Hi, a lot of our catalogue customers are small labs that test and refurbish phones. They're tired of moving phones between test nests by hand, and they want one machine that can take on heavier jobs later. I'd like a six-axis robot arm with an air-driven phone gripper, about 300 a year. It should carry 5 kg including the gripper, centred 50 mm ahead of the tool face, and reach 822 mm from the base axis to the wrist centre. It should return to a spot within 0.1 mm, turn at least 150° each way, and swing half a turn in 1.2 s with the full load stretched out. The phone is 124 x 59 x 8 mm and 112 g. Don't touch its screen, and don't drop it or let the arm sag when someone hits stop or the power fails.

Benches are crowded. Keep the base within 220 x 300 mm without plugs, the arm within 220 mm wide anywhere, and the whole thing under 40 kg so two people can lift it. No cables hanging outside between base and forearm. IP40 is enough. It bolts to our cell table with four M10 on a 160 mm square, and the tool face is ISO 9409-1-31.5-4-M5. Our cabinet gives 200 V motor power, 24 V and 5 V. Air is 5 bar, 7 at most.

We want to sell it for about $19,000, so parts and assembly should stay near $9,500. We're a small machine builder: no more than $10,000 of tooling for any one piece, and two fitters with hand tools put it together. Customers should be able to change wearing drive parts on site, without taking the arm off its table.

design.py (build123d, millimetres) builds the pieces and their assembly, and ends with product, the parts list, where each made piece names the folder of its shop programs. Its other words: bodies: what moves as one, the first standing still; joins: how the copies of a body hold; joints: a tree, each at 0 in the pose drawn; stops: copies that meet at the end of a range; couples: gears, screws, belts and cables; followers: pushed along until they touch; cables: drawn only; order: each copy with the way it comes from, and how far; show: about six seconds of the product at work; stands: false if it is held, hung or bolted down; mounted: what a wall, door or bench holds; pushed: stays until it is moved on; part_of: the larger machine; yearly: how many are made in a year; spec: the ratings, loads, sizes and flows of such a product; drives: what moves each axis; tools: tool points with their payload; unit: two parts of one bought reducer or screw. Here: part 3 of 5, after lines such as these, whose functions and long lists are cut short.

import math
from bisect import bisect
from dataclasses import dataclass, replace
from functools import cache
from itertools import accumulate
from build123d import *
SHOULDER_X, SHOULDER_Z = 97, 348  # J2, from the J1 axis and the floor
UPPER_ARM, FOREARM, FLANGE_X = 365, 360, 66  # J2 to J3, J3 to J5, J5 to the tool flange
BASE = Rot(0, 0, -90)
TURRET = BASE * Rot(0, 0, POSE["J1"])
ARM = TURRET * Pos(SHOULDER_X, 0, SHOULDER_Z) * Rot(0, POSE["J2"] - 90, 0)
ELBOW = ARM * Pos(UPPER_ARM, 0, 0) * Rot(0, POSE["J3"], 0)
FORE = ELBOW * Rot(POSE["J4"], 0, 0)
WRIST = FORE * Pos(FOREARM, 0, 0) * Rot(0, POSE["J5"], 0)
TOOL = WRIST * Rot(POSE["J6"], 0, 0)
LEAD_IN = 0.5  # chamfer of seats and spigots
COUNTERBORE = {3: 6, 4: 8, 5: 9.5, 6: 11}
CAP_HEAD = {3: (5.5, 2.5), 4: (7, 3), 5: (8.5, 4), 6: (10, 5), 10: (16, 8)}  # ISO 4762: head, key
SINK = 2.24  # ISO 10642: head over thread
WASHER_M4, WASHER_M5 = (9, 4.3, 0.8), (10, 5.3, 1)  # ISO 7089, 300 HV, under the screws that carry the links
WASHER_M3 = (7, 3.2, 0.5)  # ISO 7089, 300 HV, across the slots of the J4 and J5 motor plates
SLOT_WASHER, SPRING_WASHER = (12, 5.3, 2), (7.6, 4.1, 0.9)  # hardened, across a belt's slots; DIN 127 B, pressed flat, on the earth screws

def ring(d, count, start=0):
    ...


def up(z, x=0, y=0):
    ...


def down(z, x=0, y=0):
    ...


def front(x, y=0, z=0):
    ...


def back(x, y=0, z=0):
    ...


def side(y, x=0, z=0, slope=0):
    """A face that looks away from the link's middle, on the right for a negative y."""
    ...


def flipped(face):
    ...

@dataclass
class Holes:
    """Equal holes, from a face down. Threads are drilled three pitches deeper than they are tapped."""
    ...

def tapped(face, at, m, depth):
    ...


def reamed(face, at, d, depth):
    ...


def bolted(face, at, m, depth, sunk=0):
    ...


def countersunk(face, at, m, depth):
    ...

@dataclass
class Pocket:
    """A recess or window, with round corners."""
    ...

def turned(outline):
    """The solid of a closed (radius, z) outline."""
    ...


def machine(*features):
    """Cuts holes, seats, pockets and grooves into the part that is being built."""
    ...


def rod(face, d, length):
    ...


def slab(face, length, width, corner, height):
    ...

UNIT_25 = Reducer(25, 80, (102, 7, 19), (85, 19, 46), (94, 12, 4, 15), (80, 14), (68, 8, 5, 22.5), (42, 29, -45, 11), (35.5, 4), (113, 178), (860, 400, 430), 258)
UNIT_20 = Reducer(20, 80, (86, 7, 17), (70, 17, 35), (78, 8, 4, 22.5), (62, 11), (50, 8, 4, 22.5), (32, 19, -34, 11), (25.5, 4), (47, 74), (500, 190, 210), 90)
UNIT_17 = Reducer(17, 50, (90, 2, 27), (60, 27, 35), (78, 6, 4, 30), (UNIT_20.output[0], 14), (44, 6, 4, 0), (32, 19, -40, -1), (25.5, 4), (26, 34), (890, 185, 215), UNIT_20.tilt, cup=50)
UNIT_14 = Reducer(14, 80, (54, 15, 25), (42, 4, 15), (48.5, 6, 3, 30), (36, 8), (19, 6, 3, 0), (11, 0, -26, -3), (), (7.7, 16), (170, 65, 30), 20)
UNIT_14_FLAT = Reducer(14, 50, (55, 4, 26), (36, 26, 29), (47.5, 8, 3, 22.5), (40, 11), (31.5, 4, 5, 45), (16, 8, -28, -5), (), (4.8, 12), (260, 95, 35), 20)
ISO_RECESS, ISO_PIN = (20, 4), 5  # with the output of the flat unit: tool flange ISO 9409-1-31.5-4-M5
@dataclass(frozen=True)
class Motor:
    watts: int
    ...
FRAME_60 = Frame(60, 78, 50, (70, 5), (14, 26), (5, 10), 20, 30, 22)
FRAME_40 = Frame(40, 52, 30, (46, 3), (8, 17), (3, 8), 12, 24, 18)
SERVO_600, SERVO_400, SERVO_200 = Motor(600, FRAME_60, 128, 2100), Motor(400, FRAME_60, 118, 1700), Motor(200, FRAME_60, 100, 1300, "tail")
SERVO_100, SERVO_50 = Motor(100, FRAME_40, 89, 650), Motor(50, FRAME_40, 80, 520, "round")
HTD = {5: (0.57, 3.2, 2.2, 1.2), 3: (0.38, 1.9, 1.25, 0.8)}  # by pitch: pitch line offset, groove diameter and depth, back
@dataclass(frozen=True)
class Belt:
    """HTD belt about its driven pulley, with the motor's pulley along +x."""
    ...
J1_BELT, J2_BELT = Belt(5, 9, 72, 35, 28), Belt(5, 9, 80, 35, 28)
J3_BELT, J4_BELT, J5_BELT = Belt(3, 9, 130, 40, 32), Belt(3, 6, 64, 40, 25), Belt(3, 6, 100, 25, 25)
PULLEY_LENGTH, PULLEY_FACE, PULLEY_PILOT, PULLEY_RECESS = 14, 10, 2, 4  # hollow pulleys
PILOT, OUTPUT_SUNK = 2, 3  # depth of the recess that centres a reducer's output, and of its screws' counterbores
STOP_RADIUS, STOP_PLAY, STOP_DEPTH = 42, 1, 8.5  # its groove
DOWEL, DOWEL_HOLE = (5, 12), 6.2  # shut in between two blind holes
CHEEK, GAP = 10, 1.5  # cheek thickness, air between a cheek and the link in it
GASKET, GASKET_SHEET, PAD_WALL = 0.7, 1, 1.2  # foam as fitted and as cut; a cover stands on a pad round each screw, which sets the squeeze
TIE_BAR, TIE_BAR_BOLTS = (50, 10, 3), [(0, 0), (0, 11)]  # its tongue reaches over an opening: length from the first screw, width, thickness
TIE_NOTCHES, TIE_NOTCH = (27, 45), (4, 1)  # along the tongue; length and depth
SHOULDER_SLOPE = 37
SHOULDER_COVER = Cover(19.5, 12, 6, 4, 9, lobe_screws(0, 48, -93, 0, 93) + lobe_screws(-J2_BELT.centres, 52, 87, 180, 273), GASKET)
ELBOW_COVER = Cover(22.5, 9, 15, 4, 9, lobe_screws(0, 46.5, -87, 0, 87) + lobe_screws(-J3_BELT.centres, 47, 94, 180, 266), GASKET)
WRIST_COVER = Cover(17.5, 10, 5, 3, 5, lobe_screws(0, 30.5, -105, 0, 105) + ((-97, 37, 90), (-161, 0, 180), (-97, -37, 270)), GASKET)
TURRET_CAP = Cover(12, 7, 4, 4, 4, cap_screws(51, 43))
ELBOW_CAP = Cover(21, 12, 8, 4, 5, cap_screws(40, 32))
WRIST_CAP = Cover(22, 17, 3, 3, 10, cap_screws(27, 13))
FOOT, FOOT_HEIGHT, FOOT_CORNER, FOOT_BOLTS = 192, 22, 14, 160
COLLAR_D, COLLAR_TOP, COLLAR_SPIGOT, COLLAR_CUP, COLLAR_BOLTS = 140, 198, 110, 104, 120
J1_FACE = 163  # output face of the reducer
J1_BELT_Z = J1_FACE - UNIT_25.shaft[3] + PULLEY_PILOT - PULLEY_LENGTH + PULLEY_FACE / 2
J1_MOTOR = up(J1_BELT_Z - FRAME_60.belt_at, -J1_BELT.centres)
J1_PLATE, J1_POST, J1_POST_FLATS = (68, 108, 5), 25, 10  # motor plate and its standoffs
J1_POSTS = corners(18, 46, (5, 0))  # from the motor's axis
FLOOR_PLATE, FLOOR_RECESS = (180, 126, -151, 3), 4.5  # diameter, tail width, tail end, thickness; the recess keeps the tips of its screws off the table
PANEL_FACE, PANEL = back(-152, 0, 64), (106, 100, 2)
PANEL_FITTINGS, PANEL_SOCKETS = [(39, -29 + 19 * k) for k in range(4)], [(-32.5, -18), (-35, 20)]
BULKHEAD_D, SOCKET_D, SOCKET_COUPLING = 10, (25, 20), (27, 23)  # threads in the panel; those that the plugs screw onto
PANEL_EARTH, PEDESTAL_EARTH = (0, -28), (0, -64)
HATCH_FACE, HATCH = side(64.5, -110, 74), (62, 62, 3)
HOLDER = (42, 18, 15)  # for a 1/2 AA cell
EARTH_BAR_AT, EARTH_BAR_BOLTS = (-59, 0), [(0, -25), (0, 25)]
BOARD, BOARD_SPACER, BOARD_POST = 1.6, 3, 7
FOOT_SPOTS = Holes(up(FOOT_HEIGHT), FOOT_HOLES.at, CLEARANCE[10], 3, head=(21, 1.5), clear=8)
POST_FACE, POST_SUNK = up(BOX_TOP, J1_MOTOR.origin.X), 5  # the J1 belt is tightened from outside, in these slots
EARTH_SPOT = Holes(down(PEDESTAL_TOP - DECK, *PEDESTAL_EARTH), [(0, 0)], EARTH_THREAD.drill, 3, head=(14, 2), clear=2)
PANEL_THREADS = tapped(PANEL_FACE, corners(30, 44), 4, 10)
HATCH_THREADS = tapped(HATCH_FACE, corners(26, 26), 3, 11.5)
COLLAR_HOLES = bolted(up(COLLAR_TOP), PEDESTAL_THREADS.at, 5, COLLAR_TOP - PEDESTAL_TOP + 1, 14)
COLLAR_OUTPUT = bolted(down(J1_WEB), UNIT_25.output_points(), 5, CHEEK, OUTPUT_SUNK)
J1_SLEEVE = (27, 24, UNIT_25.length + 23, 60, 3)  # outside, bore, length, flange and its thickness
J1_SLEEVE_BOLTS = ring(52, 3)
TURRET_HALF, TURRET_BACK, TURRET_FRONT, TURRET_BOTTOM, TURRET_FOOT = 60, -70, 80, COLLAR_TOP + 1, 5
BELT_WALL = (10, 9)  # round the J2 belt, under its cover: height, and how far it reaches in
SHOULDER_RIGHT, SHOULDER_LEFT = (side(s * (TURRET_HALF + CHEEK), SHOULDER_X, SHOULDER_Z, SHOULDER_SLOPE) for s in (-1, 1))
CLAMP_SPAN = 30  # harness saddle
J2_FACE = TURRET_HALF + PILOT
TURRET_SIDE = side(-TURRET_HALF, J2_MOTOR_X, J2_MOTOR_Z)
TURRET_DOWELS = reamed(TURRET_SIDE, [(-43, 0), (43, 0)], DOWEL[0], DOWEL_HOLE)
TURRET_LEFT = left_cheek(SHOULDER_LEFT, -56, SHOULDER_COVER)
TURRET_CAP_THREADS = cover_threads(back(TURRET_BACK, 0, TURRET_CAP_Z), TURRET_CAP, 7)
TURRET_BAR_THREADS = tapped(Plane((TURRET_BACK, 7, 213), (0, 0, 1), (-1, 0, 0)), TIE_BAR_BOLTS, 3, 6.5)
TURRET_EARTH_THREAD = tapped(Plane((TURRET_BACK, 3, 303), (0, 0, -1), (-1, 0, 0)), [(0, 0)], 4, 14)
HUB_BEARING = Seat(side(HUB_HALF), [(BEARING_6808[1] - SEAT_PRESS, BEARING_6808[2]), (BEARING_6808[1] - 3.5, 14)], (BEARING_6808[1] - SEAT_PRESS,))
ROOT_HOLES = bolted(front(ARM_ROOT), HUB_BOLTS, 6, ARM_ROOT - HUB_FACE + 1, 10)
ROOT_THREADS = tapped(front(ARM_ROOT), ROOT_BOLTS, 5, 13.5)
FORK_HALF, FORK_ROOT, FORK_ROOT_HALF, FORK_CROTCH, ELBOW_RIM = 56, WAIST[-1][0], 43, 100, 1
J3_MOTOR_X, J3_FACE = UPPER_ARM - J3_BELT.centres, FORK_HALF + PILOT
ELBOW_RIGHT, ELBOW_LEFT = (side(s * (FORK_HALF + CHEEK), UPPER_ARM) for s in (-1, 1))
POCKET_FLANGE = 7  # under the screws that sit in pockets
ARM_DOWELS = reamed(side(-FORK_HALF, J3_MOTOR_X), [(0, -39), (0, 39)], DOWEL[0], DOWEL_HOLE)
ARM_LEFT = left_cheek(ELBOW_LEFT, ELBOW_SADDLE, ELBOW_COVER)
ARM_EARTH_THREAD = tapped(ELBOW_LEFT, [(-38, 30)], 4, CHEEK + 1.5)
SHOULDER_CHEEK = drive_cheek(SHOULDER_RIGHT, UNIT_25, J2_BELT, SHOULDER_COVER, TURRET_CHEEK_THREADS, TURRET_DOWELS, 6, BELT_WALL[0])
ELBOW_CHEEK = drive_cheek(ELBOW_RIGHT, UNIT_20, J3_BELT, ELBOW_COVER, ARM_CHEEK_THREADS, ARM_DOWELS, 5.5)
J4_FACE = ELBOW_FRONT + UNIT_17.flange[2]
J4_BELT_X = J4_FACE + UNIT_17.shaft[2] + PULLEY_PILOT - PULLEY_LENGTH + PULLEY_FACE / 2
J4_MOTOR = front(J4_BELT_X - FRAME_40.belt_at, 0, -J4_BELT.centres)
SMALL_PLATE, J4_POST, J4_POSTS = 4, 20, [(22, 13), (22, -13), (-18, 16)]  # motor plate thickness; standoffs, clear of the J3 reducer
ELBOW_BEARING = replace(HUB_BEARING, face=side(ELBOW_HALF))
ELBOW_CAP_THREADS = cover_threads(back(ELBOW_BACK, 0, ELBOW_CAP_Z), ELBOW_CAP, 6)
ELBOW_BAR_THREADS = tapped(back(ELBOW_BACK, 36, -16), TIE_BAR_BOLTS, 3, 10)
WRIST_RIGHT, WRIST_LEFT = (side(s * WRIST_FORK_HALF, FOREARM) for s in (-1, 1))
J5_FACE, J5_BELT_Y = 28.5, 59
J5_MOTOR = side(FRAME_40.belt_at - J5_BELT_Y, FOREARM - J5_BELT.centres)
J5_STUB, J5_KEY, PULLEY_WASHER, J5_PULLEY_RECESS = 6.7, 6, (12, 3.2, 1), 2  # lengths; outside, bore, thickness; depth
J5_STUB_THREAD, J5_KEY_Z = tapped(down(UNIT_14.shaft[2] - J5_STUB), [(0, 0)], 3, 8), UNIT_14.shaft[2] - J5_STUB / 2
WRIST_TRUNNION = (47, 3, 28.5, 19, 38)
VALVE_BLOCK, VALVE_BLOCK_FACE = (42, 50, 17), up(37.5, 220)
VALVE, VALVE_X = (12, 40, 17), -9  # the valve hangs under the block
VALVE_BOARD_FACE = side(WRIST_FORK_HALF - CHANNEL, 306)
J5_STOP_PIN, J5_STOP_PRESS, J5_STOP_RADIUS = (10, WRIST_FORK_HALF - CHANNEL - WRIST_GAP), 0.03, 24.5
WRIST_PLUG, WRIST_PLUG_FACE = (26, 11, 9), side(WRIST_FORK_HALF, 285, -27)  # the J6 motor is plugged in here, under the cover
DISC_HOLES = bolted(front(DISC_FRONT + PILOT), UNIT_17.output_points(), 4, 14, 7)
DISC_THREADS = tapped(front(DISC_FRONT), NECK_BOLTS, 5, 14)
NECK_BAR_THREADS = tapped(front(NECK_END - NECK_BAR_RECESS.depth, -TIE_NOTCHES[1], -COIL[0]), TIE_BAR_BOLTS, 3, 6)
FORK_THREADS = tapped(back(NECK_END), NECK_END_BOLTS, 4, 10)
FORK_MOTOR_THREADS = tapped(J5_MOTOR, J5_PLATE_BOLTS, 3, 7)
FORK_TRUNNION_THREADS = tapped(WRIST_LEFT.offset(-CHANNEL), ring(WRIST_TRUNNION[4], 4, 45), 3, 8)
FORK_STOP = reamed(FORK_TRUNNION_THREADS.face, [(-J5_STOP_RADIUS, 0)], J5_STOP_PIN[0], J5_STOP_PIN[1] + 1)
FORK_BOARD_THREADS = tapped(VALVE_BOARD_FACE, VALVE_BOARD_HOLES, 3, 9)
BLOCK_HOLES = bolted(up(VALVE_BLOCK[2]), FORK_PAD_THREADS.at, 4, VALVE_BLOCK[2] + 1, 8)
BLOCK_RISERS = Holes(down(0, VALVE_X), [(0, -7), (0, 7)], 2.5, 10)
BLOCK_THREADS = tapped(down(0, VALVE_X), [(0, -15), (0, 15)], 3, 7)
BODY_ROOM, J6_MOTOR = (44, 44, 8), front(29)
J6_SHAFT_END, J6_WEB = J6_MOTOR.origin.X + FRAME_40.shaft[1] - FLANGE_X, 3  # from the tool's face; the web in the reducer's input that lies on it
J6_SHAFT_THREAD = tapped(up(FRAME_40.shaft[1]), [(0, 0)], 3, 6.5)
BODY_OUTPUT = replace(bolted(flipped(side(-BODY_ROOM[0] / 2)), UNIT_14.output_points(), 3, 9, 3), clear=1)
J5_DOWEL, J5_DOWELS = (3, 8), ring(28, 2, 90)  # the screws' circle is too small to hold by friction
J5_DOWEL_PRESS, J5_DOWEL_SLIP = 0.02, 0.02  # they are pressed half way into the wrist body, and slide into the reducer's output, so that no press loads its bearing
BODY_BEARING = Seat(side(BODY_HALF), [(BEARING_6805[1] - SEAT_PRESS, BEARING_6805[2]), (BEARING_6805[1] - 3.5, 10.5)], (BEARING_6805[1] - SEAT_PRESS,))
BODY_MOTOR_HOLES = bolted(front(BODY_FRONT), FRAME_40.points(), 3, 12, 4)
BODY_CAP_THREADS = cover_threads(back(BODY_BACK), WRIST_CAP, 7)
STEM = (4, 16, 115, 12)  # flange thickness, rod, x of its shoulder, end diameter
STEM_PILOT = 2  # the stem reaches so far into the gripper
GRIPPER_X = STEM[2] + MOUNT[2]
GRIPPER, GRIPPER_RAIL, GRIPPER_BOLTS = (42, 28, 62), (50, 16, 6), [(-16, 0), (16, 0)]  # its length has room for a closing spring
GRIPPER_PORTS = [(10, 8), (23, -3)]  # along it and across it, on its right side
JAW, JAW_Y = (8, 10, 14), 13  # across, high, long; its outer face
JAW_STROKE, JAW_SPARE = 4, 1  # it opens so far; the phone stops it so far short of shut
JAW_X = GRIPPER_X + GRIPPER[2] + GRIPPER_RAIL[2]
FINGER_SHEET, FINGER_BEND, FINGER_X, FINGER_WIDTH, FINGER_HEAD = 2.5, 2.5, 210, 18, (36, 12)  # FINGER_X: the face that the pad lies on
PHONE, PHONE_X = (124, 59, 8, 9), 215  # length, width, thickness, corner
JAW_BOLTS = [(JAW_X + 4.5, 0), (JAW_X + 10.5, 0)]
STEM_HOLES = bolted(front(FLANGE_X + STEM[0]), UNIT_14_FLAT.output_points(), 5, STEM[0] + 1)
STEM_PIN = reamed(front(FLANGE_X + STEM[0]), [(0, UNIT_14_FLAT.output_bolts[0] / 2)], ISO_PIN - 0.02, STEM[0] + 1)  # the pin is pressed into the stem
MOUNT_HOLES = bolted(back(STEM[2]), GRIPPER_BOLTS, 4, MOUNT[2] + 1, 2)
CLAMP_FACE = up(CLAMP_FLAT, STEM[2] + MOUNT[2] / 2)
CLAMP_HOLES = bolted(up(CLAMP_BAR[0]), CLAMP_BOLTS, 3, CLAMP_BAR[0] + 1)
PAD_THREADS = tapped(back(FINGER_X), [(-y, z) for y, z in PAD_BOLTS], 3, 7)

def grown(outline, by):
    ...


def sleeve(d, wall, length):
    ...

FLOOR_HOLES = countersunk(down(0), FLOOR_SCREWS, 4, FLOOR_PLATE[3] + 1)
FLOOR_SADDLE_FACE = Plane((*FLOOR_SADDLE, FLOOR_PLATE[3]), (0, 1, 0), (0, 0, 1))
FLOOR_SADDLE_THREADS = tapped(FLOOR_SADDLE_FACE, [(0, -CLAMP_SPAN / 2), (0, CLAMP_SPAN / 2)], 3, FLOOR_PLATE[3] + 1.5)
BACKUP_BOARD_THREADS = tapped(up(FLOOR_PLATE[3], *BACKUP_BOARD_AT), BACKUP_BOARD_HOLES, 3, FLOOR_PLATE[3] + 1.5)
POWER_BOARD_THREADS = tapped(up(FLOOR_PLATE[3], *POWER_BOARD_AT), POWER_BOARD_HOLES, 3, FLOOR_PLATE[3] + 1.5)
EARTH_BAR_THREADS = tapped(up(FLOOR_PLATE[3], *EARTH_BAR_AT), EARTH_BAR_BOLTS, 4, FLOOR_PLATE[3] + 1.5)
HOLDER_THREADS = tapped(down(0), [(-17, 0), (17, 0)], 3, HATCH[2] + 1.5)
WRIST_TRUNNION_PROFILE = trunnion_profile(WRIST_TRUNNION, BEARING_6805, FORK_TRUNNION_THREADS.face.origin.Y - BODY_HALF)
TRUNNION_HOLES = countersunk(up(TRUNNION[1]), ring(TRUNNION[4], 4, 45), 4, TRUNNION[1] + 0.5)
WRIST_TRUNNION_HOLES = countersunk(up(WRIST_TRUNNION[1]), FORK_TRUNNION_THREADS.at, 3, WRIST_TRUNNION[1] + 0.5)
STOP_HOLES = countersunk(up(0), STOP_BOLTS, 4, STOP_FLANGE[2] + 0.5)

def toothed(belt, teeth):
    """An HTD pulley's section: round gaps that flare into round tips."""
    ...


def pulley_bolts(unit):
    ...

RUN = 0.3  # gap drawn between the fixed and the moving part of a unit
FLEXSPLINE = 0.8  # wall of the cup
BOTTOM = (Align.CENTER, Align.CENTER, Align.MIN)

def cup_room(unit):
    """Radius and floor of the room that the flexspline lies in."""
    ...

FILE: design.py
def flange_holes(unit):
    face, m, thick = up(-unit.flange[1]), unit.flange_bolts[2], unit.flange[2] - unit.flange[1]
    return bolted(down(-unit.flange[2]) if unit is UNIT_14 else face, unit.flange_points(), m, thick, {UNIT_17: 15, UNIT_14: m, UNIT_14_FLAT: m}.get(unit, 0))


def rear_threads(unit):
    return [tapped(down(-unit.length), at, 3, 6.5) for at in {UNIT_25: [J1_SLEEVE_BOLTS], UNIT_17: [[(y, -z) for y, z in J4_POSTS]]}.get(unit, [])]


def output_threads(unit):
    return tapped(up(0), unit.output_points(), unit.output_bolts[2], unit.output[1] - 1)


def input_threads(unit):
    if unit is UNIT_14:
        return [J5_STUB_THREAD]
    end = up(unit.shaft[3]) if unit.shaft[3] > 0 else down(unit.shaft[2])
    return [tapped(end, ring(*unit.input_bolts), 3, 9)] if unit.input_bolts else []


def keyway(frame, z, length, over=0):
    """The slot for a motor frame's key, on +x of a shaft; with over, the one in a hub."""
    r, width = frame.shaft[0] / 2, frame.key[0]
    return Solid.make_box(width + over, width, length, Plane((r - 0.6 * width, -width / 2, z - length / 2)))


def make_reducer_housing(unit):
    (cup, floor), race, shaft = cup_room(unit), unit.output[0] / 2 + RUN, unit.shaft[0] / 2 + RUN
    with BuildPart() as housing:
        for d, start, end in (unit.flange, unit.body):
            add(rod(down(-start), d, end - start))
        add(turned([(0, 0), (race, 0), (race, -unit.output[1] - RUN), (cup, -unit.output[1] - RUN), (cup, floor), (shaft, floor), (shaft, -unit.length), (0, -unit.length)]), mode=Mode.SUBTRACT)
        machine(flange_holes(unit), *rear_threads(unit))
        if unit is UNIT_14_FLAT:  # the heads lie in notches, well behind the tool's face
            with PolarLocations(unit.flange[0] / 2, unit.flange_bolts[1], unit.flange_bolts[3]):
                add(slab(down(0), unit.flange[0] - unit.flange_bolts[0], COUNTERBORE[3], 0.1, unit.flange[1] + flange_holes(unit).head[1]), mode=Mode.SUBTRACT)
    return housing.part


def make_reducer_output(unit):
    (cup, floor), (d, thick) = cup_room(unit), unit.output
    bore = unit.shaft[0] / 2 + RUN if unit.shaft[3] > -thick else 0
    outline = [(bore, 0), (d / 2 - RUN, 0), (d / 2, -RUN), (d / 2, -thick), (cup - RUN, -thick), (cup - RUN, floor + RUN), (cup - RUN - FLEXSPLINE, floor + RUN), (cup - RUN - FLEXSPLINE, -thick), (bore, -thick)]
    with BuildPart() as output:
        add(turned(outline))
        machine(output_threads(unit))
        if unit is UNIT_14_FLAT:  # tool flange ISO 9409-1-31.5-4-M5
            add(rod(down(0), *ISO_RECESS), mode=Mode.SUBTRACT)
            machine(reamed(up(0), STEM_PIN.at, ISO_PIN, 6.5))
        if unit is UNIT_14:
            machine(reamed(up(0), J5_DOWELS, J5_DOWEL[0] + J5_DOWEL_SLIP, J5_DOWEL[1] / 2))
    return output.part


def make_reducer_input(unit):
    (cup, floor), (d, bore, start, end) = cup_room(unit), unit.shaft
    with BuildPart() as shaft:
        add(rod(up(start), d, end - start))
        add(rod(up(floor + RUN), 2 * (cup - 2 * RUN - FLEXSPLINE), unit.length / 5))  # wave generator
        if bore:
            add(rod(up(start), bore, end - start), mode=Mode.SUBTRACT)
        if unit is UNIT_14:
            add(rod(down(start), FRAME_40.shaft[0], J5_STUB))
            add(keyway(FRAME_40, J5_KEY_Z, J5_KEY), mode=Mode.SUBTRACT)
        if unit is UNIT_14_FLAT:  # keyed on the motor's shaft, and screwed to its end through the tool flange
            add(keyway(FRAME_40, (start + J6_SHAFT_END) / 2, J6_SHAFT_END - start, 0.2), mode=Mode.SUBTRACT)
            add(rod(up(J6_SHAFT_END), d, J6_WEB))
            machine(bolted(up(J6_SHAFT_END + J6_WEB), [(0, 0)], 3, J6_WEB))
        machine(*input_threads(unit))
    return shaft.part


# ================================================================ bought: motors
SOCKET_BACK = 9  # from the middle of a motor's socket to the end of its stator
TAIL_SOCKET = (-5, -15)  # from the axis, clear of the harness
J6_PLUG, J6_PLUG_THREAD = (13, 29.5, 11), (12, 4)  # diameter, length, flats; M12 x 1 and its length. It goes in through the cable bush, after the motor


def stator_length(motor):
    return motor.length - motor.frame.brake - motor.frame.encoder


def motor_threads(frame):
    return tapped(up(0), frame.points(), frame.bolts[1], 2 * frame.bolts[1] + 1)


def shaft_threads(motor):
    return [J6_SHAFT_THREAD] if motor is SERVO_50 else []


def motor_socket(motor):
    return down(-motor.length, *TAIL_SOCKET) if motor.outlet == "tail" else front(motor.frame.square / 2, 0, SOCKET_BACK - stator_length(motor))


def outlet(motor):
    """A flush, keyed socket for one plug that takes both cables."""
    if motor.outlet == "round":
        return add(rod(flipped(motor_socket(motor)), *J6_PLUG_THREAD), mode=Mode.SUBTRACT)
    machine(Pocket(motor_socket(motor), 14, 9, 2, 4))
    add(slab(motor_socket(motor).offset(-4), 10, 5, 1, 4))


def motor_section(frame, z, across):
    with BuildSketch() as sketch:
        Rectangle(frame.square, frame.square)
        Circle(across / 2, mode=Mode.INTERSECT)
    return up(z) * sketch.face()


def make_servo_stator(motor):
    frame, length = motor.frame, stator_length(motor)
    with BuildPart() as stator:
        extrude(motor_section(frame, 0, frame.across), -motor_threads(frame).depth)
        extrude(motor_section(frame, 0, frame.bolts[0] - frame.bolts[1] - 1), -length)
        add(rod(up(0), frame.pilot, 2.5))
        add(rod(down(-10), frame.square / 2 + 2 * RUN, length - 16), mode=Mode.SUBTRACT)
        add(rod(up(-length), frame.shaft[0] + RUN, length + 2.5), mode=Mode.SUBTRACT)
        machine(motor_threads(frame))
        if motor.outlet != "tail":
            outlet(motor)
    return stator.part


def make_servo_rotor(motor):
    frame = motor.frame
    with BuildPart() as rotor:
        add(rod(down(frame.shaft[1]), frame.shaft[0], frame.shaft[1] + motor.length - frame.encoder / 2))
        chamfer(rotor.edges().sort_by(Axis.Z)[-1], LEAD_IN)
        add(rod(down(-10 - RUN), frame.square / 2, stator_length(motor) - 16 - 2 * RUN))
        add(keyway(frame, frame.belt_at, frame.key[1]), mode=Mode.SUBTRACT)
        machine(*shaft_threads(motor))
    return rotor.part


def make_servo_brake(motor):
    frame, z = motor.frame, -stator_length(motor)
    with BuildPart() as brake:
        extrude(motor_section(frame, z, frame.bolts[0]), -frame.brake)
        add(rod(down(z), frame.shaft[0] + RUN, frame.brake), mode=Mode.SUBTRACT)
    return brake.part


def make_servo_encoder(motor):
    frame, z = motor.frame, motor.frame.encoder - motor.length
    with BuildPart() as encoder:
        add(rod(down(z), frame.square - 4, frame.encoder))
        fillet(encoder.edges().sort_by(Axis.Z)[0], 3)
        add(rod(down(z), frame.shaft[0] + RUN, frame.encoder / 2 + RUN), mode=Mode.SUBTRACT)
        if motor.outlet == "tail":
            outlet(motor)
    return encoder.part


# ================================================================ bought: belts, pulleys and bearings
def make_belt(belt):
    offset, d, depth, back_at = HTD[belt.pitch]
    half = [(wide * d, -offset - deep * depth) for wide, deep in ((0.22, 0.86), (0.43, 0.53), (0.48, 0.14), (0.6, 0))]
    teeth = [belt.point((k + 0.5) * belt.pitch + s, out) for k in range(belt.teeth) for s, out in [(-s, out) for s, out in half[::-1]] + half]
    (r1, r2), c = [r + back_at for r in belt.radii], belt.centres
    a = math.asin((r1 - r2) / c)
    top, far = (r1 * math.sin(a), r1 * math.cos(a)), (c + r2 * math.sin(a), r2 * math.cos(a))
    with BuildLine() as outside:
        Line(top, far)
        ThreePointArc(far, (c + r2, 0), (far[0], -far[1]))
        Line((far[0], -far[1]), (top[0], -top[1]))
        ThreePointArc((top[0], -top[1]), (-r1, 0), top)
    with BuildPart() as loop:
        extrude(Pos(0, 0, -belt.width / 2) * Face(outside.wire(), [Wire.make_polygon(teeth)]), belt.width, dir=(0, 0, 1))
    return loop.part


def key_top(frame):
    return frame.shaft[0] / 2 + 0.4 * frame.key[0]


def pulley_thread(belt, frame):
    """For the set screw over the key."""
    return tapped(front(belt.radii[1]), [(0, 0)], 4 if frame is FRAME_60 else 3, belt.radii[1] - key_top(frame))


def make_flanged_pulley(belt, frame, recess=0):
    """About z, with the middle of its teeth at 0. It has a set screw, or a recess for the washer of a screw in the shaft's end."""
    face = belt.width + 1
    with BuildPart() as pulley:
        extrude(toothed(belt, belt.driver), face / 2, both=True)
        for flange in (up(face / 2), down(-face / 2)):
            add(rod(flange, 2 * belt.radii[1] + 3, 1))
        add(rod(up(-face), frame.shaft[0], 2 * face), mode=Mode.SUBTRACT)
        add(keyway(frame, 0, 2 * face, 0.2), mode=Mode.SUBTRACT)
        if recess:
            add(rod(down(face / 2 + 1), PULLEY_WASHER[0] + 0.5, recess), mode=Mode.SUBTRACT)
        else:
            add(rod(front(key_top(frame)), pulley_thread(belt, frame).d, belt.radii[1]), mode=Mode.SUBTRACT)
    return pulley.part


def make_key(frame, length=0):
    with BuildPart() as key:
        add(keyway(frame, 0, length or frame.key[1]))
    return key.part


def race(bearing):
    return bearing[0] + 0.32 * (bearing[1] - bearing[0])


def make_outer_ring(bearing):
    with BuildPart() as outer:
        add(sleeve(bearing[1], (bearing[1] - race(bearing)) / 2 - 0.2, bearing[2]))
        chamfer(outer.edges().filter_by(GeomType.CIRCLE).group_by(SortBy.RADIUS)[-1], 0.3)
    return outer.part


def make_inner_ring(bearing):
    return sleeve(race(bearing), (race(bearing) - bearing[0]) / 2, bearing[2])


# ================================================================ bought: fasteners
CAP, SUNK, BUTTON, GRUB = "ISO4762", "ISO10642", "ISO7380", "ISO4026"
SCREW_KINDS = {CAP: "Cap screw", SUNK: "Countersunk screw", BUTTON: "Button screw", GRUB: "Set screw"}
FOOT_WASHER = (20, 10.5, 2)
EARTH_NUT = (7, 3.2)  # ISO 4032 M4: flats, height


def hexagon(face, flats, height):
    return Solid.extrude(face * Face(Wire.make_polygon(ring(flats / math.cos(math.radians(30)), 6, 30))), face.z_dir * height)


@cache
def make_screw(standard, m, length):
    r, (head, key) = m / 2, CAP_HEAD[m]
    top = {CAP: [(r, 0), (head / 2, 0), (head / 2, 0.9 * m), (0.45 * head, m), (0, m)],
           SUNK: [(r, r - SINK * r), (SINK * r, 0), (0, 0)],
           BUTTON: [(r, 0), (0.95 * m, 0), (0.95 * m, 0.08 * m), (0.7 * m, 0.38 * m), (0.4 * m, 0.55 * m), (0, 0.55 * m)],
           GRUB: [(r, 0), (0, 0)]}[standard]
    with BuildPart() as screw:
        add(turned([(0, -length), (0.38 * m, -length), (r, 0.12 * m - length), *top]))
        add(hexagon(down(top[-1][1]), key if standard == CAP else 0.5 * m + 0.5 * (standard != GRUB), 0.45 * m), mode=Mode.SUBTRACT)
    return screw.part


def make_pin(d, length):
    with BuildPart() as pin:
        Cylinder(d / 2, length, align=BOTTOM)
        chamfer(pin.edges().filter_by(GeomType.CIRCLE), d / 10)
    return pin.part


def make_washer(d, bore, thickness):
    return sleeve(d, (d - bore) / 2, thickness)


def make_hex_body(flats, bore, length, stud=0):
    """A nut or standoff; with a stud, it is tapped in its upper half only."""
    with BuildPart() as body:
        add(hexagon(up(0), flats, length))
        add(rod(down(length), bore, length / 2 if stud else length), mode=Mode.SUBTRACT)
        if stud:
            add(rod(down(0), bore, stud))
    return body.part


# ================================================================ bought: electrics and air
# A line is a bunch of loose, fine-stranded ETFE cores, greased, in a braided sleeve; the encoders' sleeves are screens.
LARGE, SMALL, SIGNAL = 4.5, 3.5, 3  # 4 x 0.5 or 4 x 0.25 mm2 with a brake pair; 5 or 3 x 0.1 mm2
TUBE, EARTH_LEAD = 4, 2.5  # air tube; 1.5 mm2
HARNESS_HIGH, FLOOR_HIGH, LINER = 7.7, 8.75, 1.2  # radius in a saddle on a cheek and on the bottom plate; its rubber, which the bundle squeezes by 0.25
TIE, TIE_BITE = (3.6, 1), 0.15  # width and thickness; it is pulled so far into the lines
TIES = {  # notch of the tie bar, and what lies side by side under it
    "turret": (TIE_NOTCHES[1], [EARTH_LEAD, LARGE, SIGNAL]), "elbow": (TIE_NOTCHES[0], [SIGNAL, SMALL]), "forearm": (TIE_NOTCHES[1], [10.6]),
}
EARTH_BAR, EARTH_BAR_FOOT = (10, 40, 16), (60, 4)  # width, length, height; length and thickness
EARTH_CLAMPS = {lead: (0, 6 * k - 15) for k, lead in enumerate(("panel", "pedestal", "turret", "arm", "motors", "socket"))}
LUG = (8, 0.8, 7.5, 9)  # ring, its thickness; offset and top of the barrel
BOND_LUG = (8, 1.6, 14, 4.2)  # ring, its thickness; end and diameter of the barrel
SADDLE = (10, 1)  # width, thickness
CELL, HOLDER_FLOOR = (14.5, 25), 2
FITTING, ELBOW_FITTING = (8, 4, 15), (8, 10, 14)  # across, thread length, height; across, height of the tube, reach
BULKHEAD, PANEL_NUT = (13, 11, 12), 3  # flats, length outside and inside
BLANKING_PLUG = (12, 5, 16)  # in the inner end of a spare union: length of its stem; diameter and length of its grip
SOCKET = (5, 9, 6)  # rim over the thread, length outside and inside


def make_saddle(r):
    (width, t), foot = SADDLE, CLAMP_SPAN / 2 + 4
    with BuildPart() as saddle:
        with BuildSketch(Plane.YZ):
            with Locations((0, r / 2)):
                SlotCenterToCenter(r, 2 * (r + t), rotation=90)
            Rectangle(2 * foot, 2 * t)
            with Locations((0, r / 2)):
                SlotCenterToCenter(r, 2 * r, rotation=90, mode=Mode.SUBTRACT)
            split(bisect_by=Plane.XZ, keep=Keep.BOTTOM)
        extrude(amount=width / 2, both=True)
        machine(bolted(up(t), [(0, -CLAMP_SPAN / 2), (0, CLAMP_SPAN / 2)], 3, t))
    return saddle.part


def make_liner(r):  # its slit isn't drawn
    return sleeve(2 * r, LINER, SADDLE[0])


def abreast(sizes):
    """The middles of lines that lie side by side under a tie bar."""
    return [(end - (d + sum(sizes)) / 2, -d / 2) for d, end in zip(sizes, accumulate(sizes))]


def make_cable_tie(notch, sizes):
    (width, thick), neck = TIE, TIE_BAR[1] - 2 * TIE_NOTCH[1]
    with BuildSketch() as held:
        Rectangle(neck, TIE_BAR[2], align=(Align.CENTER, Align.MIN))
        for middle, d in zip(abreast(sizes), sizes):
            with Locations(middle):
                Circle(d / 2 - TIE_BITE)
        make_hull()
    with BuildPart() as tie:
        with BuildSketch(front(notch)):
            add(grown(held.face(), thick))
            with Locations((0, TIE_BAR[2])):
                Rectangle(5, 4, align=(Align.CENTER, Align.MIN))  # its head
            add(held.face(), mode=Mode.SUBTRACT)
        extrude(amount=width / 2, both=True)
    return tie.part


EARTH_BAR_HOLES = bolted(up(EARTH_BAR_FOOT[1]), EARTH_BAR_BOLTS, 4, EARTH_BAR_FOOT[1])


def make_earth_bar():
    with BuildPart() as bar:
        Box(*EARTH_BAR, align=BOTTOM)
        Box(EARTH_BAR[0], *EARTH_BAR_FOOT, align=BOTTOM)
        machine(EARTH_BAR_HOLES, Holes(up(EARTH_BAR[2]), list(EARTH_CLAMPS.values()), EARTH_LEAD + 0.1, 8))
    return bar.part


def make_cable_bush():
    with BuildPart() as bush:
        r = (WRIST_TRUNNION[3] + 0.05) / 2
        end = WRIST_TRUNNION_PROFILE[0][0][1] - WRIST_TRUNNION[1]  # it lines the whole bore
        add(turned([(r - 2, end + 1), (r - 1, end), (r, end), (r, 0), (r + 4.5, 0), (r + 4.5, 1), (r - 1, 1), (r - 2, 0)]))
    return bush.part


PLUG_HOLE = bolted(up(WRIST_PLUG[2]), [(0, 0)], 3, WRIST_PLUG[2], 4)


def make_wrist_plug():  # its two halves are drawn as one
    with BuildPart() as plug:
        Box(*WRIST_PLUG, align=BOTTOM)
        fillet(plug.edges().filter_by(Axis.X), 2)
        machine(PLUG_HOLE)
    return plug.part


def make_j6_plug():  # its key and contacts aren't drawn
    d, length, flats = J6_PLUG
    with BuildPart() as plug:
        add(rod(down(0), *J6_PLUG_THREAD))
        add(rod(up(0), d, length - 5))
        add(hexagon(down(length), flats, 5))
    return plug.part


def make_bond_lug():
    d, t, end, barrel = BOND_LUG
    with BuildPart() as lug:
        Cylinder(d / 2, t, align=BOTTOM)
        add(slab(up(0, end / 2), end - 2, barrel - 1, 0.1, t))
        add(rod(back(end, 0, barrel / 2), barrel, end / 2))
        add([rod(up(0), 4.3, t), rod(back(end, 0, barrel / 2), EARTH_LEAD + 0.1, end / 2)], mode=Mode.SUBTRACT)
    return lug.part


def make_earth_lug():
    d, t, reach, top = LUG
    with BuildPart() as lug:
        Cylinder(d / 2, t, align=BOTTOM)
        add(slab(up(0, reach - 3), 4, 2.4, 0.1, t))
        add(slab(up(0, reach - 1.4), t, 2.2, 0.1, 3.5))
        add(rod(up(2.5, reach), 3.6, top - 2.5))
        add([rod(up(0), 4.3, t), rod(down(top, reach), 2.6, 5)], mode=Mode.SUBTRACT)
    return lug.part


HOLDER_HOLES = countersunk(up(HOLDER_FLOOR), HOLDER_THREADS.at, 3, HOLDER_FLOOR)


def make_cell_holder():
    with BuildPart() as holder:
        Box(*HOLDER, align=BOTTOM)
        with BuildSketch(front(-CELL[1] / 2, 0, HOLDER_FLOOR + CELL[0] / 2)):
            Circle(CELL[0] / 2)
            with Locations((0, CELL[0] / 2)):
                Rectangle(CELL[0] - 0.6, CELL[0])  # its lips snap over the cell
        extrude(amount=CELL[1], mode=Mode.SUBTRACT)
        machine(HOLDER_HOLES)
        for x, y in HOLDER_HOLES.at:
            add(rod(up(HOLDER_FLOOR, x, y), HOLDER_HOLES.sink, HOLDER[2]), mode=Mode.SUBTRACT)
    return holder.part


def make_cell():
    with BuildPart() as cell:
        add(rod(front(-CELL[1] / 2), CELL[0], CELL[1]))
        fillet(cell.edges().filter_by(GeomType.CIRCLE), 0.8)
    return cell.part


def make_bulkhead():
    flats, outside, inside = BULKHEAD
    with BuildPart() as union:
        add(hexagon(up(0), flats, PANEL_NUT + 1))
        add(rod(up(-PANEL[2] - inside), BULKHEAD_D, PANEL[2] + inside + outside - 2))
        add(rod(up(outside - 2), TUBE + 4, 2))
        add(rod(up(-PANEL[2] - inside), TUBE, PANEL[2] + inside + outside), mode=Mode.SUBTRACT)
    return union.part


def make_blanking_plug():
    stem, d, grip = BLANKING_PLUG
    with BuildPart() as plug:
        add(rod(up(0), TUBE, stem))
        add(rod(down(0), d, grip))
        chamfer(plug.edges().sort_by(Axis.Z)[-1], LEAD_IN)
    return plug.part

def make_socket(d, coupling):
    rim, outside, inside = SOCKET
    with BuildPart() as socket:
        add(rod(up(0), d + rim, 2.5))
        add(rod(up(0), coupling, outside))
        add(rod(down(0), d, PANEL[2] + inside))
        with BuildSketch(down(outside)):
            Circle(d / 2 - 1.5)
            with Locations((0, d / 2 - 1.5)):
                Rectangle(2, 3, mode=Mode.SUBTRACT)  # key
        extrude(amount=7, mode=Mode.SUBTRACT)
    return socket.part


def make_fitting():
    across, thread, height = FITTING
    with BuildPart() as fitting:
        add(hexagon(up(0), across, 4))
        add(turned([(0, -thread), (2.5, -thread), (2.5, 0), (across / 2 - 0.1, 0), (across / 2 - 0.1, height - 2), (3, height - 2), (3, height - 1), (across / 2 - 0.1, height - 1), (across / 2 - 0.1, height), (0, height)]))
        add(rod(up(-thread), 2.5, height), mode=Mode.SUBTRACT)
        add(rod(down(height), TUBE + 0.1, 10), mode=Mode.SUBTRACT)
    return fitting.part


def make_elbow_fitting():
    across, height, reach = ELBOW_FITTING
    with BuildPart() as fitting:
        add(hexagon(up(0), across, 3))
        add(turned([(0, -FITTING[1]), (2.5, -FITTING[1]), (2.5, 0), (across / 2 - 0.1, 0), (across / 2 - 0.1, height + 3.5), (3, height + 4.5), (0, height + 4.5)]))
        add(rod(front(0, 0, height), across - 0.6, reach))
        add(rod(up(-FITTING[1]), 2.5, FITTING[1] + height + 1.5), mode=Mode.SUBTRACT)
        add(rod(back(reach, 0, height), TUBE + 0.1, reach - 0.5), mode=Mode.SUBTRACT)
    return fitting.part


VALVE_HOLES = bolted(down(-VALVE[2]), BLOCK_THREADS.at, 3, VALVE[2], 3)
VALVE_PORTS = Holes(down(-VALVE[2]), BLOCK_RISERS.at, TUBE + 0.1, 8)


def make_valve():
    with BuildPart() as valve:
        add(slab(down(0), *VALVE[:2], 1, VALVE[2]))
        machine(VALVE_HOLES, VALVE_PORTS, Holes(up(0), BLOCK_RISERS.at, BLOCK_RISERS.d, VALVE[2] - 4))
    return valve.part


# ================================================================ bought: gripper and workpiece
GRIPPER_THREADS = tapped(back(GRIPPER_X), GRIPPER_BOLTS, 4, 8)
GRIPPER_PORT_THREADS = tapped(side(-GRIPPER[0] / 2, GRIPPER_X), GRIPPER_PORTS, 5, 5)
JAW_THREADS = tapped(side(JAW_Y), JAW_BOLTS, 3, JAW[0])
SLIDER, PINION = (3, 12, 2), 4  # in the rail: thickness, width and depth of a jaw's slider; the pinion between their racks
LEVER_SLOT = (14, 8, 3)  # on each narrow side: length, width, depth


def lever_plates():
    return [slab(flipped(side(s * GRIPPER[0] / 2, GRIPPER_X + GRIPPER[2] - LEVER_SLOT[0] / 2 + 1)), LEVER_SLOT[0] + 2, LEVER_SLOT[1], 1, LEVER_SLOT[2]) for s in (-1, 1)]


def make_gripper_body():
    wide, high, long = GRIPPER
    with BuildPart() as body:
        add(slab(front(GRIPPER_X), wide, high, 2, long))
        add(lever_plates(), mode=Mode.SUBTRACT)
        for s, start in ((1, 0), (-1, GRIPPER_PORTS[1][0] + 5.5)):  # sensor slots and mounting holes
            add(rod(front(GRIPPER_X + start, s * (wide / 2 - 1.2)), 4, long - start), mode=Mode.SUBTRACT)
            add(rod(front(GRIPPER_X, 0, s * (high / 2 - 1.2)), 4, long), mode=Mode.SUBTRACT)
            machine(Holes(up(high / 2), [(GRIPPER_X + 30, s * 14)], 4.3, high, head=(7.5, 2)))
        machine(Holes(side(wide / 2, GRIPPER_X + 35), [(0, -9), (0, 9)], 4.2, 3))
        add(rod(front(GRIPPER_X), STEM[3], STEM_PILOT + 1), mode=Mode.SUBTRACT)
        machine(GRIPPER_THREADS, GRIPPER_PORT_THREADS)
    return body.part


def make_gripper_rail():
    wide, high, long = GRIPPER_RAIL
    with BuildPart() as rail:
        add(slab(back(JAW_X), wide, high, 1, long))
        add(lever_plates())
        add(slab(back(JAW_X - SLIDER[2] + 0.05), 2 * (JAW_Y + JAW_STROKE), SLIDER[1] + 0.1, 0.1, SLIDER[0] + 0.1), mode=Mode.SUBTRACT)
        for s in (-1, 1):
            add(slab(back(JAW_X, s * (JAW_Y + (JAW_STROKE - JAW[0] - JAW_SPARE) / 2)), JAW[0] + JAW_STROKE + JAW_SPARE, JAW[1] / 2 + 0.1, 0.1, SLIDER[2]), mode=Mode.SUBTRACT)
        add(rod(back(JAW_X - SLIDER[2]), PINION / 2 + 0.05, long), mode=Mode.SUBTRACT)
    return rail.part


def make_gripper_jaw():
    across, high, long = JAW
    rack = (SLIDER[1] - PINION) / 2 - 0.1
    with BuildPart() as jaw:
        add(slab(front(JAW_X + 0.1, JAW_Y - across / 2), across, high, 0.5, long))
        add(slab(back(JAW_X + 0.1, JAW_Y - across / 2), across, high / 2, 0.2, SLIDER[2] + 0.1))
        add(slab(back(JAW_X - SLIDER[2], JAW_Y - across / 2), across, SLIDER[1], 0.5, SLIDER[0]))
        add(slab(back(JAW_X - SLIDER[2], 1, (SLIDER[1] - rack) / 2), 11, rack, 0.5, SLIDER[0]))
        machine(JAW_THREADS)
    return jaw.part


def make_gripper_pinion():
    with BuildPart() as pinion:
        add(rod(back(JAW_X - SLIDER[2]), PINION, SLIDER[0]))
        add(rod(back(JAW_X - SLIDER[2]), PINION / 2, GRIPPER_RAIL[2] - SLIDER[2] - 0.1))
    return pinion.part


def make_tube_tie():
    with BuildPart() as tie:
        with BuildSketch():
            SlotCenterToCenter(TUBE - 0.6, TUBE + 2)
            with Locations((0, TUBE / 2 + 2)):
                Rectangle(4, 3.5)
            SlotCenterToCenter(TUBE - 0.6, TUBE - 0.6, mode=Mode.SUBTRACT)  # pulled tight
        extrude(amount=1.5, both=True)
    return tie.part


def make_phone():
    with BuildPart() as phone:
        add(slab(front(PHONE_X), PHONE[0], PHONE[1], PHONE[3], PHONE[2] - 0.8))
        add(slab(front(PHONE_X + PHONE[2] - 0.8), PHONE[0] - 2, PHONE[1] - 2, PHONE[3] - 1, 0.8))
        end = side(PHONE[0] / 2, PHONE_X + PHONE[2] / 2, 0, 90)
        machine(Pocket(end, 8, 3, 1.5, 4), Holes(end, [(-18.5, 0)], 3.5, 5))  # its sockets
    return phone.part


# ================================================================ where things sit
def at(link, face, turn=0):
    return link * face.location * Rot(0, 0, turn)


def on(link, *places):
    return [link * place for group in places for place in group]


@dataclass
class Stage:
    """A belt stage. Its plane has the driven pulley at the origin, the motor along x and the motor's shaft along z."""

    link: Location
    belt: Belt
    plane: Plane
    motor: Motor
    socket: float  # the way that the motor's socket looks, in the motor's face
    motor_face: Plane

    def in_mesh(self, face, pulley):
        tooth = self.belt.in_mesh()[pulley]
        return at(self.link, Plane(face.origin, self.plane.x_dir * tooth.X + self.plane.y_dir * tooth.Y, face.z_dir))

    @property
    def stator(self):
        return at(self.link, self.motor_face, self.socket)

    @property
    def rotor(self):
        return self.in_mesh(self.motor_face, 1)

    @property
    def driver(self):
        return self.rotor * Pos(0, 0, self.motor.frame.belt_at)

    def driven(self, way=1):
        """A hollow pulley whose teeth point along the motor's shaft, or against it."""
        return self.in_mesh(self.plane if way > 0 else flipped(self.plane), 0) * Pos(0, 0, PULLEY_FACE / 2 - PULLEY_LENGTH)

    def set_screw(self, pulley):
        return [at(pulley, front(key_top(self.motor.frame) + 4))]


J2_MOTOR, J3_MOTOR = TURRET_SIDE, side(-FORK_HALF, J3_MOTOR_X)
J1 = Stage(BASE, J1_BELT, Plane((0, 0, J1_BELT_Z), (-1, 0, 0), (0, 0, 1)), SERVO_400, 0, J1_MOTOR)
J2 = Stage(TURRET, J2_BELT, side(-TURRET_HALF - FRAME_60.belt_at, SHOULDER_X, SHOULDER_Z, SHOULDER_SLOPE + 180), SERVO_600, 180, J2_MOTOR)
J3 = Stage(ARM, J3_BELT, side(-FORK_HALF - FRAME_60.belt_at, UPPER_ARM, 0, 180), SERVO_200, 180, J3_MOTOR)
J4 = Stage(ELBOW, J4_BELT, Plane((J4_BELT_X, 0, 0), (0, 0, -1), (1, 0, 0)), SERVO_100, 90, J4_MOTOR)
J5 = Stage(FORE, J5_BELT, side(-J5_BELT_Y, FOREARM, 0, 180), SERVO_100, 180, J5_MOTOR)
J1_PULLEY, J2_PULLEY, J3_PULLEY, J4_PULLEY, J5_PULLEY = J1.driven(-1), J2.driven(), J3.driven(), J4.driven(-1), J5.in_mesh(J5.plane, 0)

# Each reducer's housing, output and input. On J1 to J3 the output stays with the link before, and the housing turns.
J2_OUTPUT, J3_OUTPUT, J5_HOUSING = SHOULDER_RIGHT.offset(PILOT - CHEEK), ELBOW_RIGHT.offset(PILOT - CHEEK), flipped(side(-J5_FACE, FOREARM))
J1_UNIT = at(TURRET, down(J1_FACE)), at(BASE, down(J1_FACE)), J1.in_mesh(down(J1_FACE), 0)
J2_UNIT = at(ARM, side(-J2_FACE)), at(TURRET, J2_OUTPUT), J2.in_mesh(J2_OUTPUT, 0)
J3_UNIT = at(ELBOW, side(-J3_FACE)), at(ARM, J3_OUTPUT), J3.in_mesh(J3_OUTPUT, 0)
J4_UNIT = at(ELBOW, front(J4_FACE)), at(FORE, front(J4_FACE)), J4.in_mesh(front(J4_FACE), 0)
J5_UNIT = at(FORE, J5_HOUSING), at(WRIST, flipped(side(-J5_FACE))), J5.in_mesh(J5_HOUSING, 0)
J6_UNIT = at(WRIST, front(FLANGE_X)), at(TOOL, front(FLANGE_X)), at(WRIST, front(FLANGE_X))
J6_STATOR = at(WRIST, J6_MOTOR)
J6_PLUG_AT = at(J6_STATOR, motor_socket(SERVO_50))

SHOULDER_COVERS = [at(TURRET, face.offset(GASKET)) for face in (SHOULDER_RIGHT.offset(BELT_WALL[0]), SHOULDER_LEFT)]
ELBOW_COVERS = [at(ARM, face.offset(GASKET)) for face in (ELBOW_RIGHT, ELBOW_LEFT)]
WRIST_COVERS = [at(FORE, face.offset(GASKET)) for face in (WRIST_RIGHT, WRIST_LEFT)]
UNDER_COVER = Pos(0, 0, -GASKET)
TRUNNIONS = [at(TURRET, TURRET_LEFT["trunnion threads"].face), at(ARM, ARM_LEFT["trunnion threads"].face), at(FORE, FORK_TRUNNION_THREADS.face)]
BEARINGS = [at(ARM, flipped(HUB_BEARING.face)), at(ELBOW, flipped(ELBOW_BEARING.face)), at(WRIST, flipped(BODY_BEARING.face))]
LEFT_CHEEKS = (TURRET, TURRET_LEFT), (ARM, ARM_LEFT)
SADDLES = [at(link, cheek["saddle threads"].face) * Pos(cheek["saddle threads"].at[0][0], 0) for link, cheek in LEFT_CHEEKS]
STOP_PINS = [at(link, cheek["stop recess"].face) for link, cheek in LEFT_CHEEKS]
J5_STOP_AT = FORE * FORK_STOP.heads(-J5_STOP_PIN[1])[0]
J1_STOP_AT = BASE * Pos(0, 0, COLLAR_TOP - STOP_DEPTH)
BOND_LUGS = [TURRET * TURRET_EARTH_THREAD.heads()[0], ARM * ARM_EARTH_THREAD.heads()[0] * Rot(0, 0, 180)]
TIE_BARS = {"turret": at(TURRET, TURRET_BAR_THREADS.face), "elbow": at(ELBOW, ELBOW_BAR_THREADS.face), "forearm": at(FORE, NECK_BAR_THREADS.face)}
DOWELS = on(TURRET, TURRET_DOWELS.heads(-DOWEL[1] / 2)) + on(ARM, ARM_DOWELS.heads(-DOWEL[1] / 2))
NECK_DOWEL, TOOL_DOWEL = (4, 10), (ISO_PIN, 10)
FLOOR_AT, PANEL_AT, HATCH_AT = BASE * Pos(0, 0, FLOOR_RECESS - FLOOR_PLATE[3]), at(BASE, PANEL_FACE), at(BASE, HATCH_FACE)
HOLDER_AT, BLOCK_AT, WRIST_PLUG_AT = at(BASE, flipped(HATCH_FACE)), at(FORE, VALVE_BLOCK_FACE), at(FORE, WRIST_PLUG_FACE)
BACKUP_AT, POWER_AT = (at(FLOOR_AT, threads.face.offset(BOARD_POST)) for threads in (BACKUP_BOARD_THREADS, POWER_BOARD_THREADS))
VALVE_BOARD_AT, FLOOR_SADDLE_AT = at(FORE, VALVE_BOARD_FACE.offset(BOARD_SPACER)), at(FLOOR_AT, FLOOR_SADDLE_FACE)
EARTH_STUD = PANEL_AT * Pos(*PANEL_EARTH) * Rot(180, 0, 0)
EARTH_LUGS = [EARTH_STUD, BASE * EARTH_SPOT.heads()[0] * Rot(0, 0, 180)]
BEHIND_PANEL = Pos(0, 0, -PANEL_NUT)
BULKHEADS, SOCKETS = ([PANEL_AT * Pos(u, v) for u, v in points] for points in (PANEL_FITTINGS, PANEL_SOCKETS))
ON_PANEL = Pos(0, 0, PANEL[2])
ELBOW_FITTINGS = [place * Rot(0, 0, a) for place, a in zip(on(TOOL, GRIPPER_PORT_THREADS.heads()), (255, 265))]
FOOT_BOLTS_AT = on(BASE, FOOT_SPOTS.heads(FOOT_WASHER[2]))
FOOT_BOLT = FOOT_HEIGHT - FOOT_SPOTS.head[1] + FOOT_WASHER[2]  # the bolts are 40 long; the 17.5 of each that is in the cell's table isn't drawn
JAWS = [TOOL, TOOL * Rot(180, 0, 0)]


def cover_heads(places, cover):
    return [place * Pos(x, y, cover.seat) for place in places for x, y, _ in cover.screws]


def flange_heads(unit, housing):
    return on(housing[0], flange_holes(unit).heads())


def motor_heads(stage, grip):
    return on(stage.stator, motor_threads(stage.motor.frame).heads(grip))


# Cap screws are class 12.9, but are tightened only as far as the aluminium bears: M3 1.2, M4 2.8, M5 5.5 and M6 9.5 N m, which gives 2.2, 3.9, 6.1 and 8.8 kN.
# That is 2.6 times the 2.3 kN on a screw of the upper arm, and 110 MPa under its washer. All screws go in with threadlocker, but for the earth screws, which have spring washers.
# Screws that bear on plastic (covers, caps, base sleeve, wrist plug, cell holder, boards) take only M3 0.12 and M4 0.25 N m, and a threadlocker made for plastics.
SCREWS = {  # what they hold: standard, thread, length, body, places
    "collar": (CAP, 5, 20, "pedestal", on(BASE, COLLAR_HOLES.heads())),
    "J1 output": (CAP, 5, 16, "pedestal", on(BASE, COLLAR_OUTPUT.heads())),
    "J1 posts": (CAP, 5, 16, "pedestal", [at(BASE, POST_FACE) * Pos(x, y, SLOT_WASHER[2] - POST_SUNK) for x, y in J1_POSTS]),
    "J1 plate": (CAP, 5, 12, "pedestal", [at(BASE, flipped(J1_MOTOR)) * Pos(*p) for p in J1_POSTS]),
    "J1 motor": (CAP, 5, 12, "pedestal", motor_heads(J1, J1_PLATE[2])),
    "bottom plate": (SUNK, 4, 10, "pedestal", on(FLOOR_AT, FLOOR_HOLES.heads())),
    "floor saddle": (BUTTON, 3, 4, "pedestal", on(FLOOR_AT, FLOOR_SADDLE_THREADS.heads(SADDLE[1]))),
    "base boards": (BUTTON, 3, 12, "pedestal", on(FLOOR_AT, BACKUP_BOARD_THREADS.heads(BOARD_POST + BOARD), POWER_BOARD_THREADS.heads(BOARD_POST + BOARD))),
    "earth bar": (BUTTON, 4, 8, "pedestal", on(FLOOR_AT, EARTH_BAR_THREADS.heads(EARTH_BAR_FOOT[1] + SPRING_WASHER[2]))),
    "panel": (BUTTON, 4, 10, "pedestal", on(BASE, PANEL_THREADS.heads(PANEL[2]))),
    "panel earth": (BUTTON, 4, 10, "pedestal", [PANEL_AT * Pos(*PANEL_EARTH, PANEL[2])]),
    "pedestal earth": (BUTTON, 4, 10, "pedestal", on(BASE, EARTH_SPOT.heads(LUG[1] + SPRING_WASHER[2]))),
    "hatch": (BUTTON, 3, 8, "pedestal", on(BASE, HATCH_THREADS.heads(HATCH[2]))),
    "holder": (SUNK, 3, 5, "pedestal", on(HOLDER_AT, HOLDER_HOLES.heads())),
    "J1 flange": (CAP, 4, 20, "turret", flange_heads(UNIT_25, J1_UNIT)),
    "base sleeve": (CAP, 3, 8, "turret", on(J1_UNIT[0], rear_threads(UNIT_25)[0].heads(J1_SLEEVE[4]))),
    "shoulder cheek": (CAP, 6, 16, "turret", on(TURRET, SHOULDER_CHEEK[0][1].heads())),
    "J2 output": (CAP, 5, 16, "turret", on(TURRET, SHOULDER_CHEEK[0][0].heads())),
    "J2 motor": (CAP, 5, 20, "turret", motor_heads(J2, CHEEK + SLOT_WASHER[2])),
    "J2 trunnion": (SUNK, 4, 10, "turret", on(TRUNNIONS[0], TRUNNION_HOLES.heads())),
    "J2 stop": (SUNK, 4, 10, "turret", on(STOP_PINS[0], STOP_HOLES.heads())),
    "turret earth": (BUTTON, 4, 10, "turret", on(TURRET, TURRET_EARTH_THREAD.heads(BOND_LUG[1] + SPRING_WASHER[2]))),
    "turret bar": (BUTTON, 3, 8, "turret", on(TURRET, TURRET_BAR_THREADS.heads(TIE_BAR[2]))),
    "shoulder saddle": (BUTTON, 3, 8, "turret", on(TURRET, TURRET_LEFT["saddle threads"].heads(SADDLE[1]))),
    "shoulder covers": (CAP, 4, 16, "turret", cover_heads(SHOULDER_COVERS, SHOULDER_COVER)),
    "turret cap": (CAP, 4, 10, "turret", on(TURRET, TURRET_CAP_THREADS.heads(TURRET_CAP.seat))),
    "J2 flange": (CAP, 4, 20, "upper arm", flange_heads(UNIT_25, J2_UNIT)),
    "arm flange": (CAP, 6, 20, "upper arm", on(ARM, ROOT_HOLES.heads())),
    "upper arm": (CAP, 5, 20, "upper arm", on(ARM, ROOT_THREADS.heads(POCKET_FLANGE + WASHER_M5[2]))),
    "elbow cheek": (CAP, 5, 12, "upper arm", on(ARM, ELBOW_CHEEK[0][1].heads())),
    "J3 output": (CAP, 4, 12, "upper arm", on(ARM, ELBOW_CHEEK[0][0].heads())),
    "J3 motor": (CAP, 5, 20, "upper arm", motor_heads(J3, CHEEK + SLOT_WASHER[2])),
    "J3 trunnion": (SUNK, 4, 10, "upper arm", on(TRUNNIONS[1], TRUNNION_HOLES.heads())),
    "J3 stop": (SUNK, 4, 10, "upper arm", on(STOP_PINS[1], STOP_HOLES.heads())),
    "arm earth": (BUTTON, 4, 10, "upper arm", on(ARM, ARM_EARTH_THREAD.heads(BOND_LUG[1] + SPRING_WASHER[2]))),
    "elbow saddle": (BUTTON, 3, 8, "upper arm", on(ARM, ARM_LEFT["saddle threads"].heads(SADDLE[1]))),
    "elbow covers": (CAP, 4, 16, "upper arm", cover_heads(ELBOW_COVERS, ELBOW_COVER)),
    "J3 flange": (CAP, 4, 20, "elbow", flange_heads(UNIT_20, J3_UNIT)),
    "J4 flange": (CAP, 4, 20, "elbow", flange_heads(UNIT_17, J4_UNIT)),
    "J4 motor": (CAP, 3, 10, "elbow", motor_heads(J4, SMALL_PLATE)),
    "J4 plate": (CAP, 3, 10, "elbow", on(J4_UNIT[0], rear_threads(UNIT_17)[0].heads(J4_POST + SMALL_PLATE + WASHER_M3[2]))),
    "elbow bar": (BUTTON, 3, 8, "elbow", on(ELBOW, ELBOW_BAR_THREADS.heads(TIE_BAR[2]))),
    "elbow cap": (CAP, 4, 10, "elbow", on(ELBOW, ELBOW_CAP_THREADS.heads(ELBOW_CAP.seat))),
    "J4 output": (CAP, 4, 16, "forearm", on(FORE, DISC_HOLES.heads())),
    "neck": (CAP, 5, 20, "forearm", on(FORE, DISC_THREADS.heads(POCKET_FLANGE + WASHER_M5[2]))),
    "fork": (CAP, 4, 16, "forearm", on(FORE, FORK_THREADS.heads(POCKET_FLANGE + WASHER_M4[2]))),
    "forearm bar": (BUTTON, 3, 8, "forearm", on(FORE, NECK_BAR_THREADS.heads(TIE_BAR[2]))),
    "J5 flange": (CAP, 3, 12, "forearm", flange_heads(UNIT_14, J5_UNIT)),
    "J5 motor": (CAP, 3, 10, "forearm", motor_heads(J5, SMALL_PLATE)),
    "J5 plate": (CAP, 3, 10, "forearm", on(FORE, FORK_MOTOR_THREADS.heads(SMALL_PLATE + WASHER_M3[2]))),
    "J5 trunnion": (SUNK, 3, 8, "forearm", on(TRUNNIONS[2], WRIST_TRUNNION_HOLES.heads())),
    "wrist plug": (CAP, 3, 10, "forearm", on(WRIST_PLUG_AT, PLUG_HOLE.heads())),
    "valve block": (CAP, 4, 16, "forearm", on(BLOCK_AT, BLOCK_HOLES.heads())),
    "valve": (CAP, 3, 20, "forearm", on(BLOCK_AT * Pos(VALVE_X, 0), VALVE_HOLES.heads())),
    "valve board": (BUTTON, 3, 10, "forearm", on(FORE, FORK_BOARD_THREADS.heads(BOARD_SPACER + BOARD))),
    "wrist covers": (CAP, 3, 10, "forearm", cover_heads(WRIST_COVERS, WRIST_COVER)),
    "J5 output": (CAP, 3, 10, "wrist", on(WRIST, BODY_OUTPUT.heads())),
    "J6 motor": (CAP, 3, 12, "wrist", on(WRIST, BODY_MOTOR_HOLES.heads())),
    "J6 flange": (CAP, 3, 25, "wrist", flange_heads(UNIT_14_FLAT, J6_UNIT)),
    "wrist cap": (CAP, 3, 16, "wrist", on(WRIST, BODY_CAP_THREADS.heads(WRIST_CAP.seat))),
    "stem": (CAP, 5, 12, "flange", on(TOOL, STEM_HOLES.heads())),
    "gripper": (CAP, 4, 12, "flange", on(TOOL, MOUNT_HOLES.heads())),
    "clamp bar": (CAP, 3, 16, "flange", on(at(TOOL, CLAMP_FACE), CLAMP_HOLES.heads())),
    "left finger": (CAP, 3, 8, "left jaw", on(JAWS[0], JAW_THREADS.heads(FINGER_SHEET))),
    "right finger": (CAP, 3, 8, "right jaw", on(JAWS[1], JAW_THREADS.heads(FINGER_SHEET))),
    "left pad": (CAP, 3, 8, "left jaw", on(JAWS[0], PAD_THREADS.heads(FINGER_SHEET))),
    "right pad": (CAP, 3, 8, "right jaw", on(JAWS[1], PAD_THREADS.heads(FINGER_SHEET))),
    "J1 pulley": (CAP, 3, 16, "J1 input", on(J1_PULLEY, pulley_bolts(UNIT_25).heads())),
    "J2 pulley": (CAP, 3, 16, "J2 input", on(J2_PULLEY, pulley_bolts(UNIT_25).heads())),
    "J3 pulley": (CAP, 3, 16, "J3 input", on(J3_PULLEY, pulley_bolts(UNIT_20).heads())),
    "J4 pulley": (CAP, 3, 16, "J4 input", on(J4_PULLEY, pulley_bolts(UNIT_17).heads())),
    "J5 pulley": (BUTTON, 3, 8, "J5 input", on(J5_UNIT[2], J5_STUB_THREAD.heads(RUN + PULLEY_WASHER[2]))),
    "J6 input": (CAP, 3, 8, "J6 rotor", on(J6_STATOR, J6_SHAFT_THREAD.heads(J6_WEB))),
    "J1 driver": (GRUB, 4, 4, "J1 rotor", J1.set_screw(J1.driver)),
    "J2 driver": (GRUB, 4, 4, "J2 rotor", J2.set_screw(J2.driver)),
    "J3 driver": (GRUB, 4, 4, "J3 rotor", J3.set_screw(J3.driver)),

    "J4 driver": (GRUB, 3, 4, "J4 rotor", J4.set_screw(J4.driver)),
    "J5 driver": (GRUB, 3, 4, "J5 rotor", J5.set_screw(J5.driver)),
}
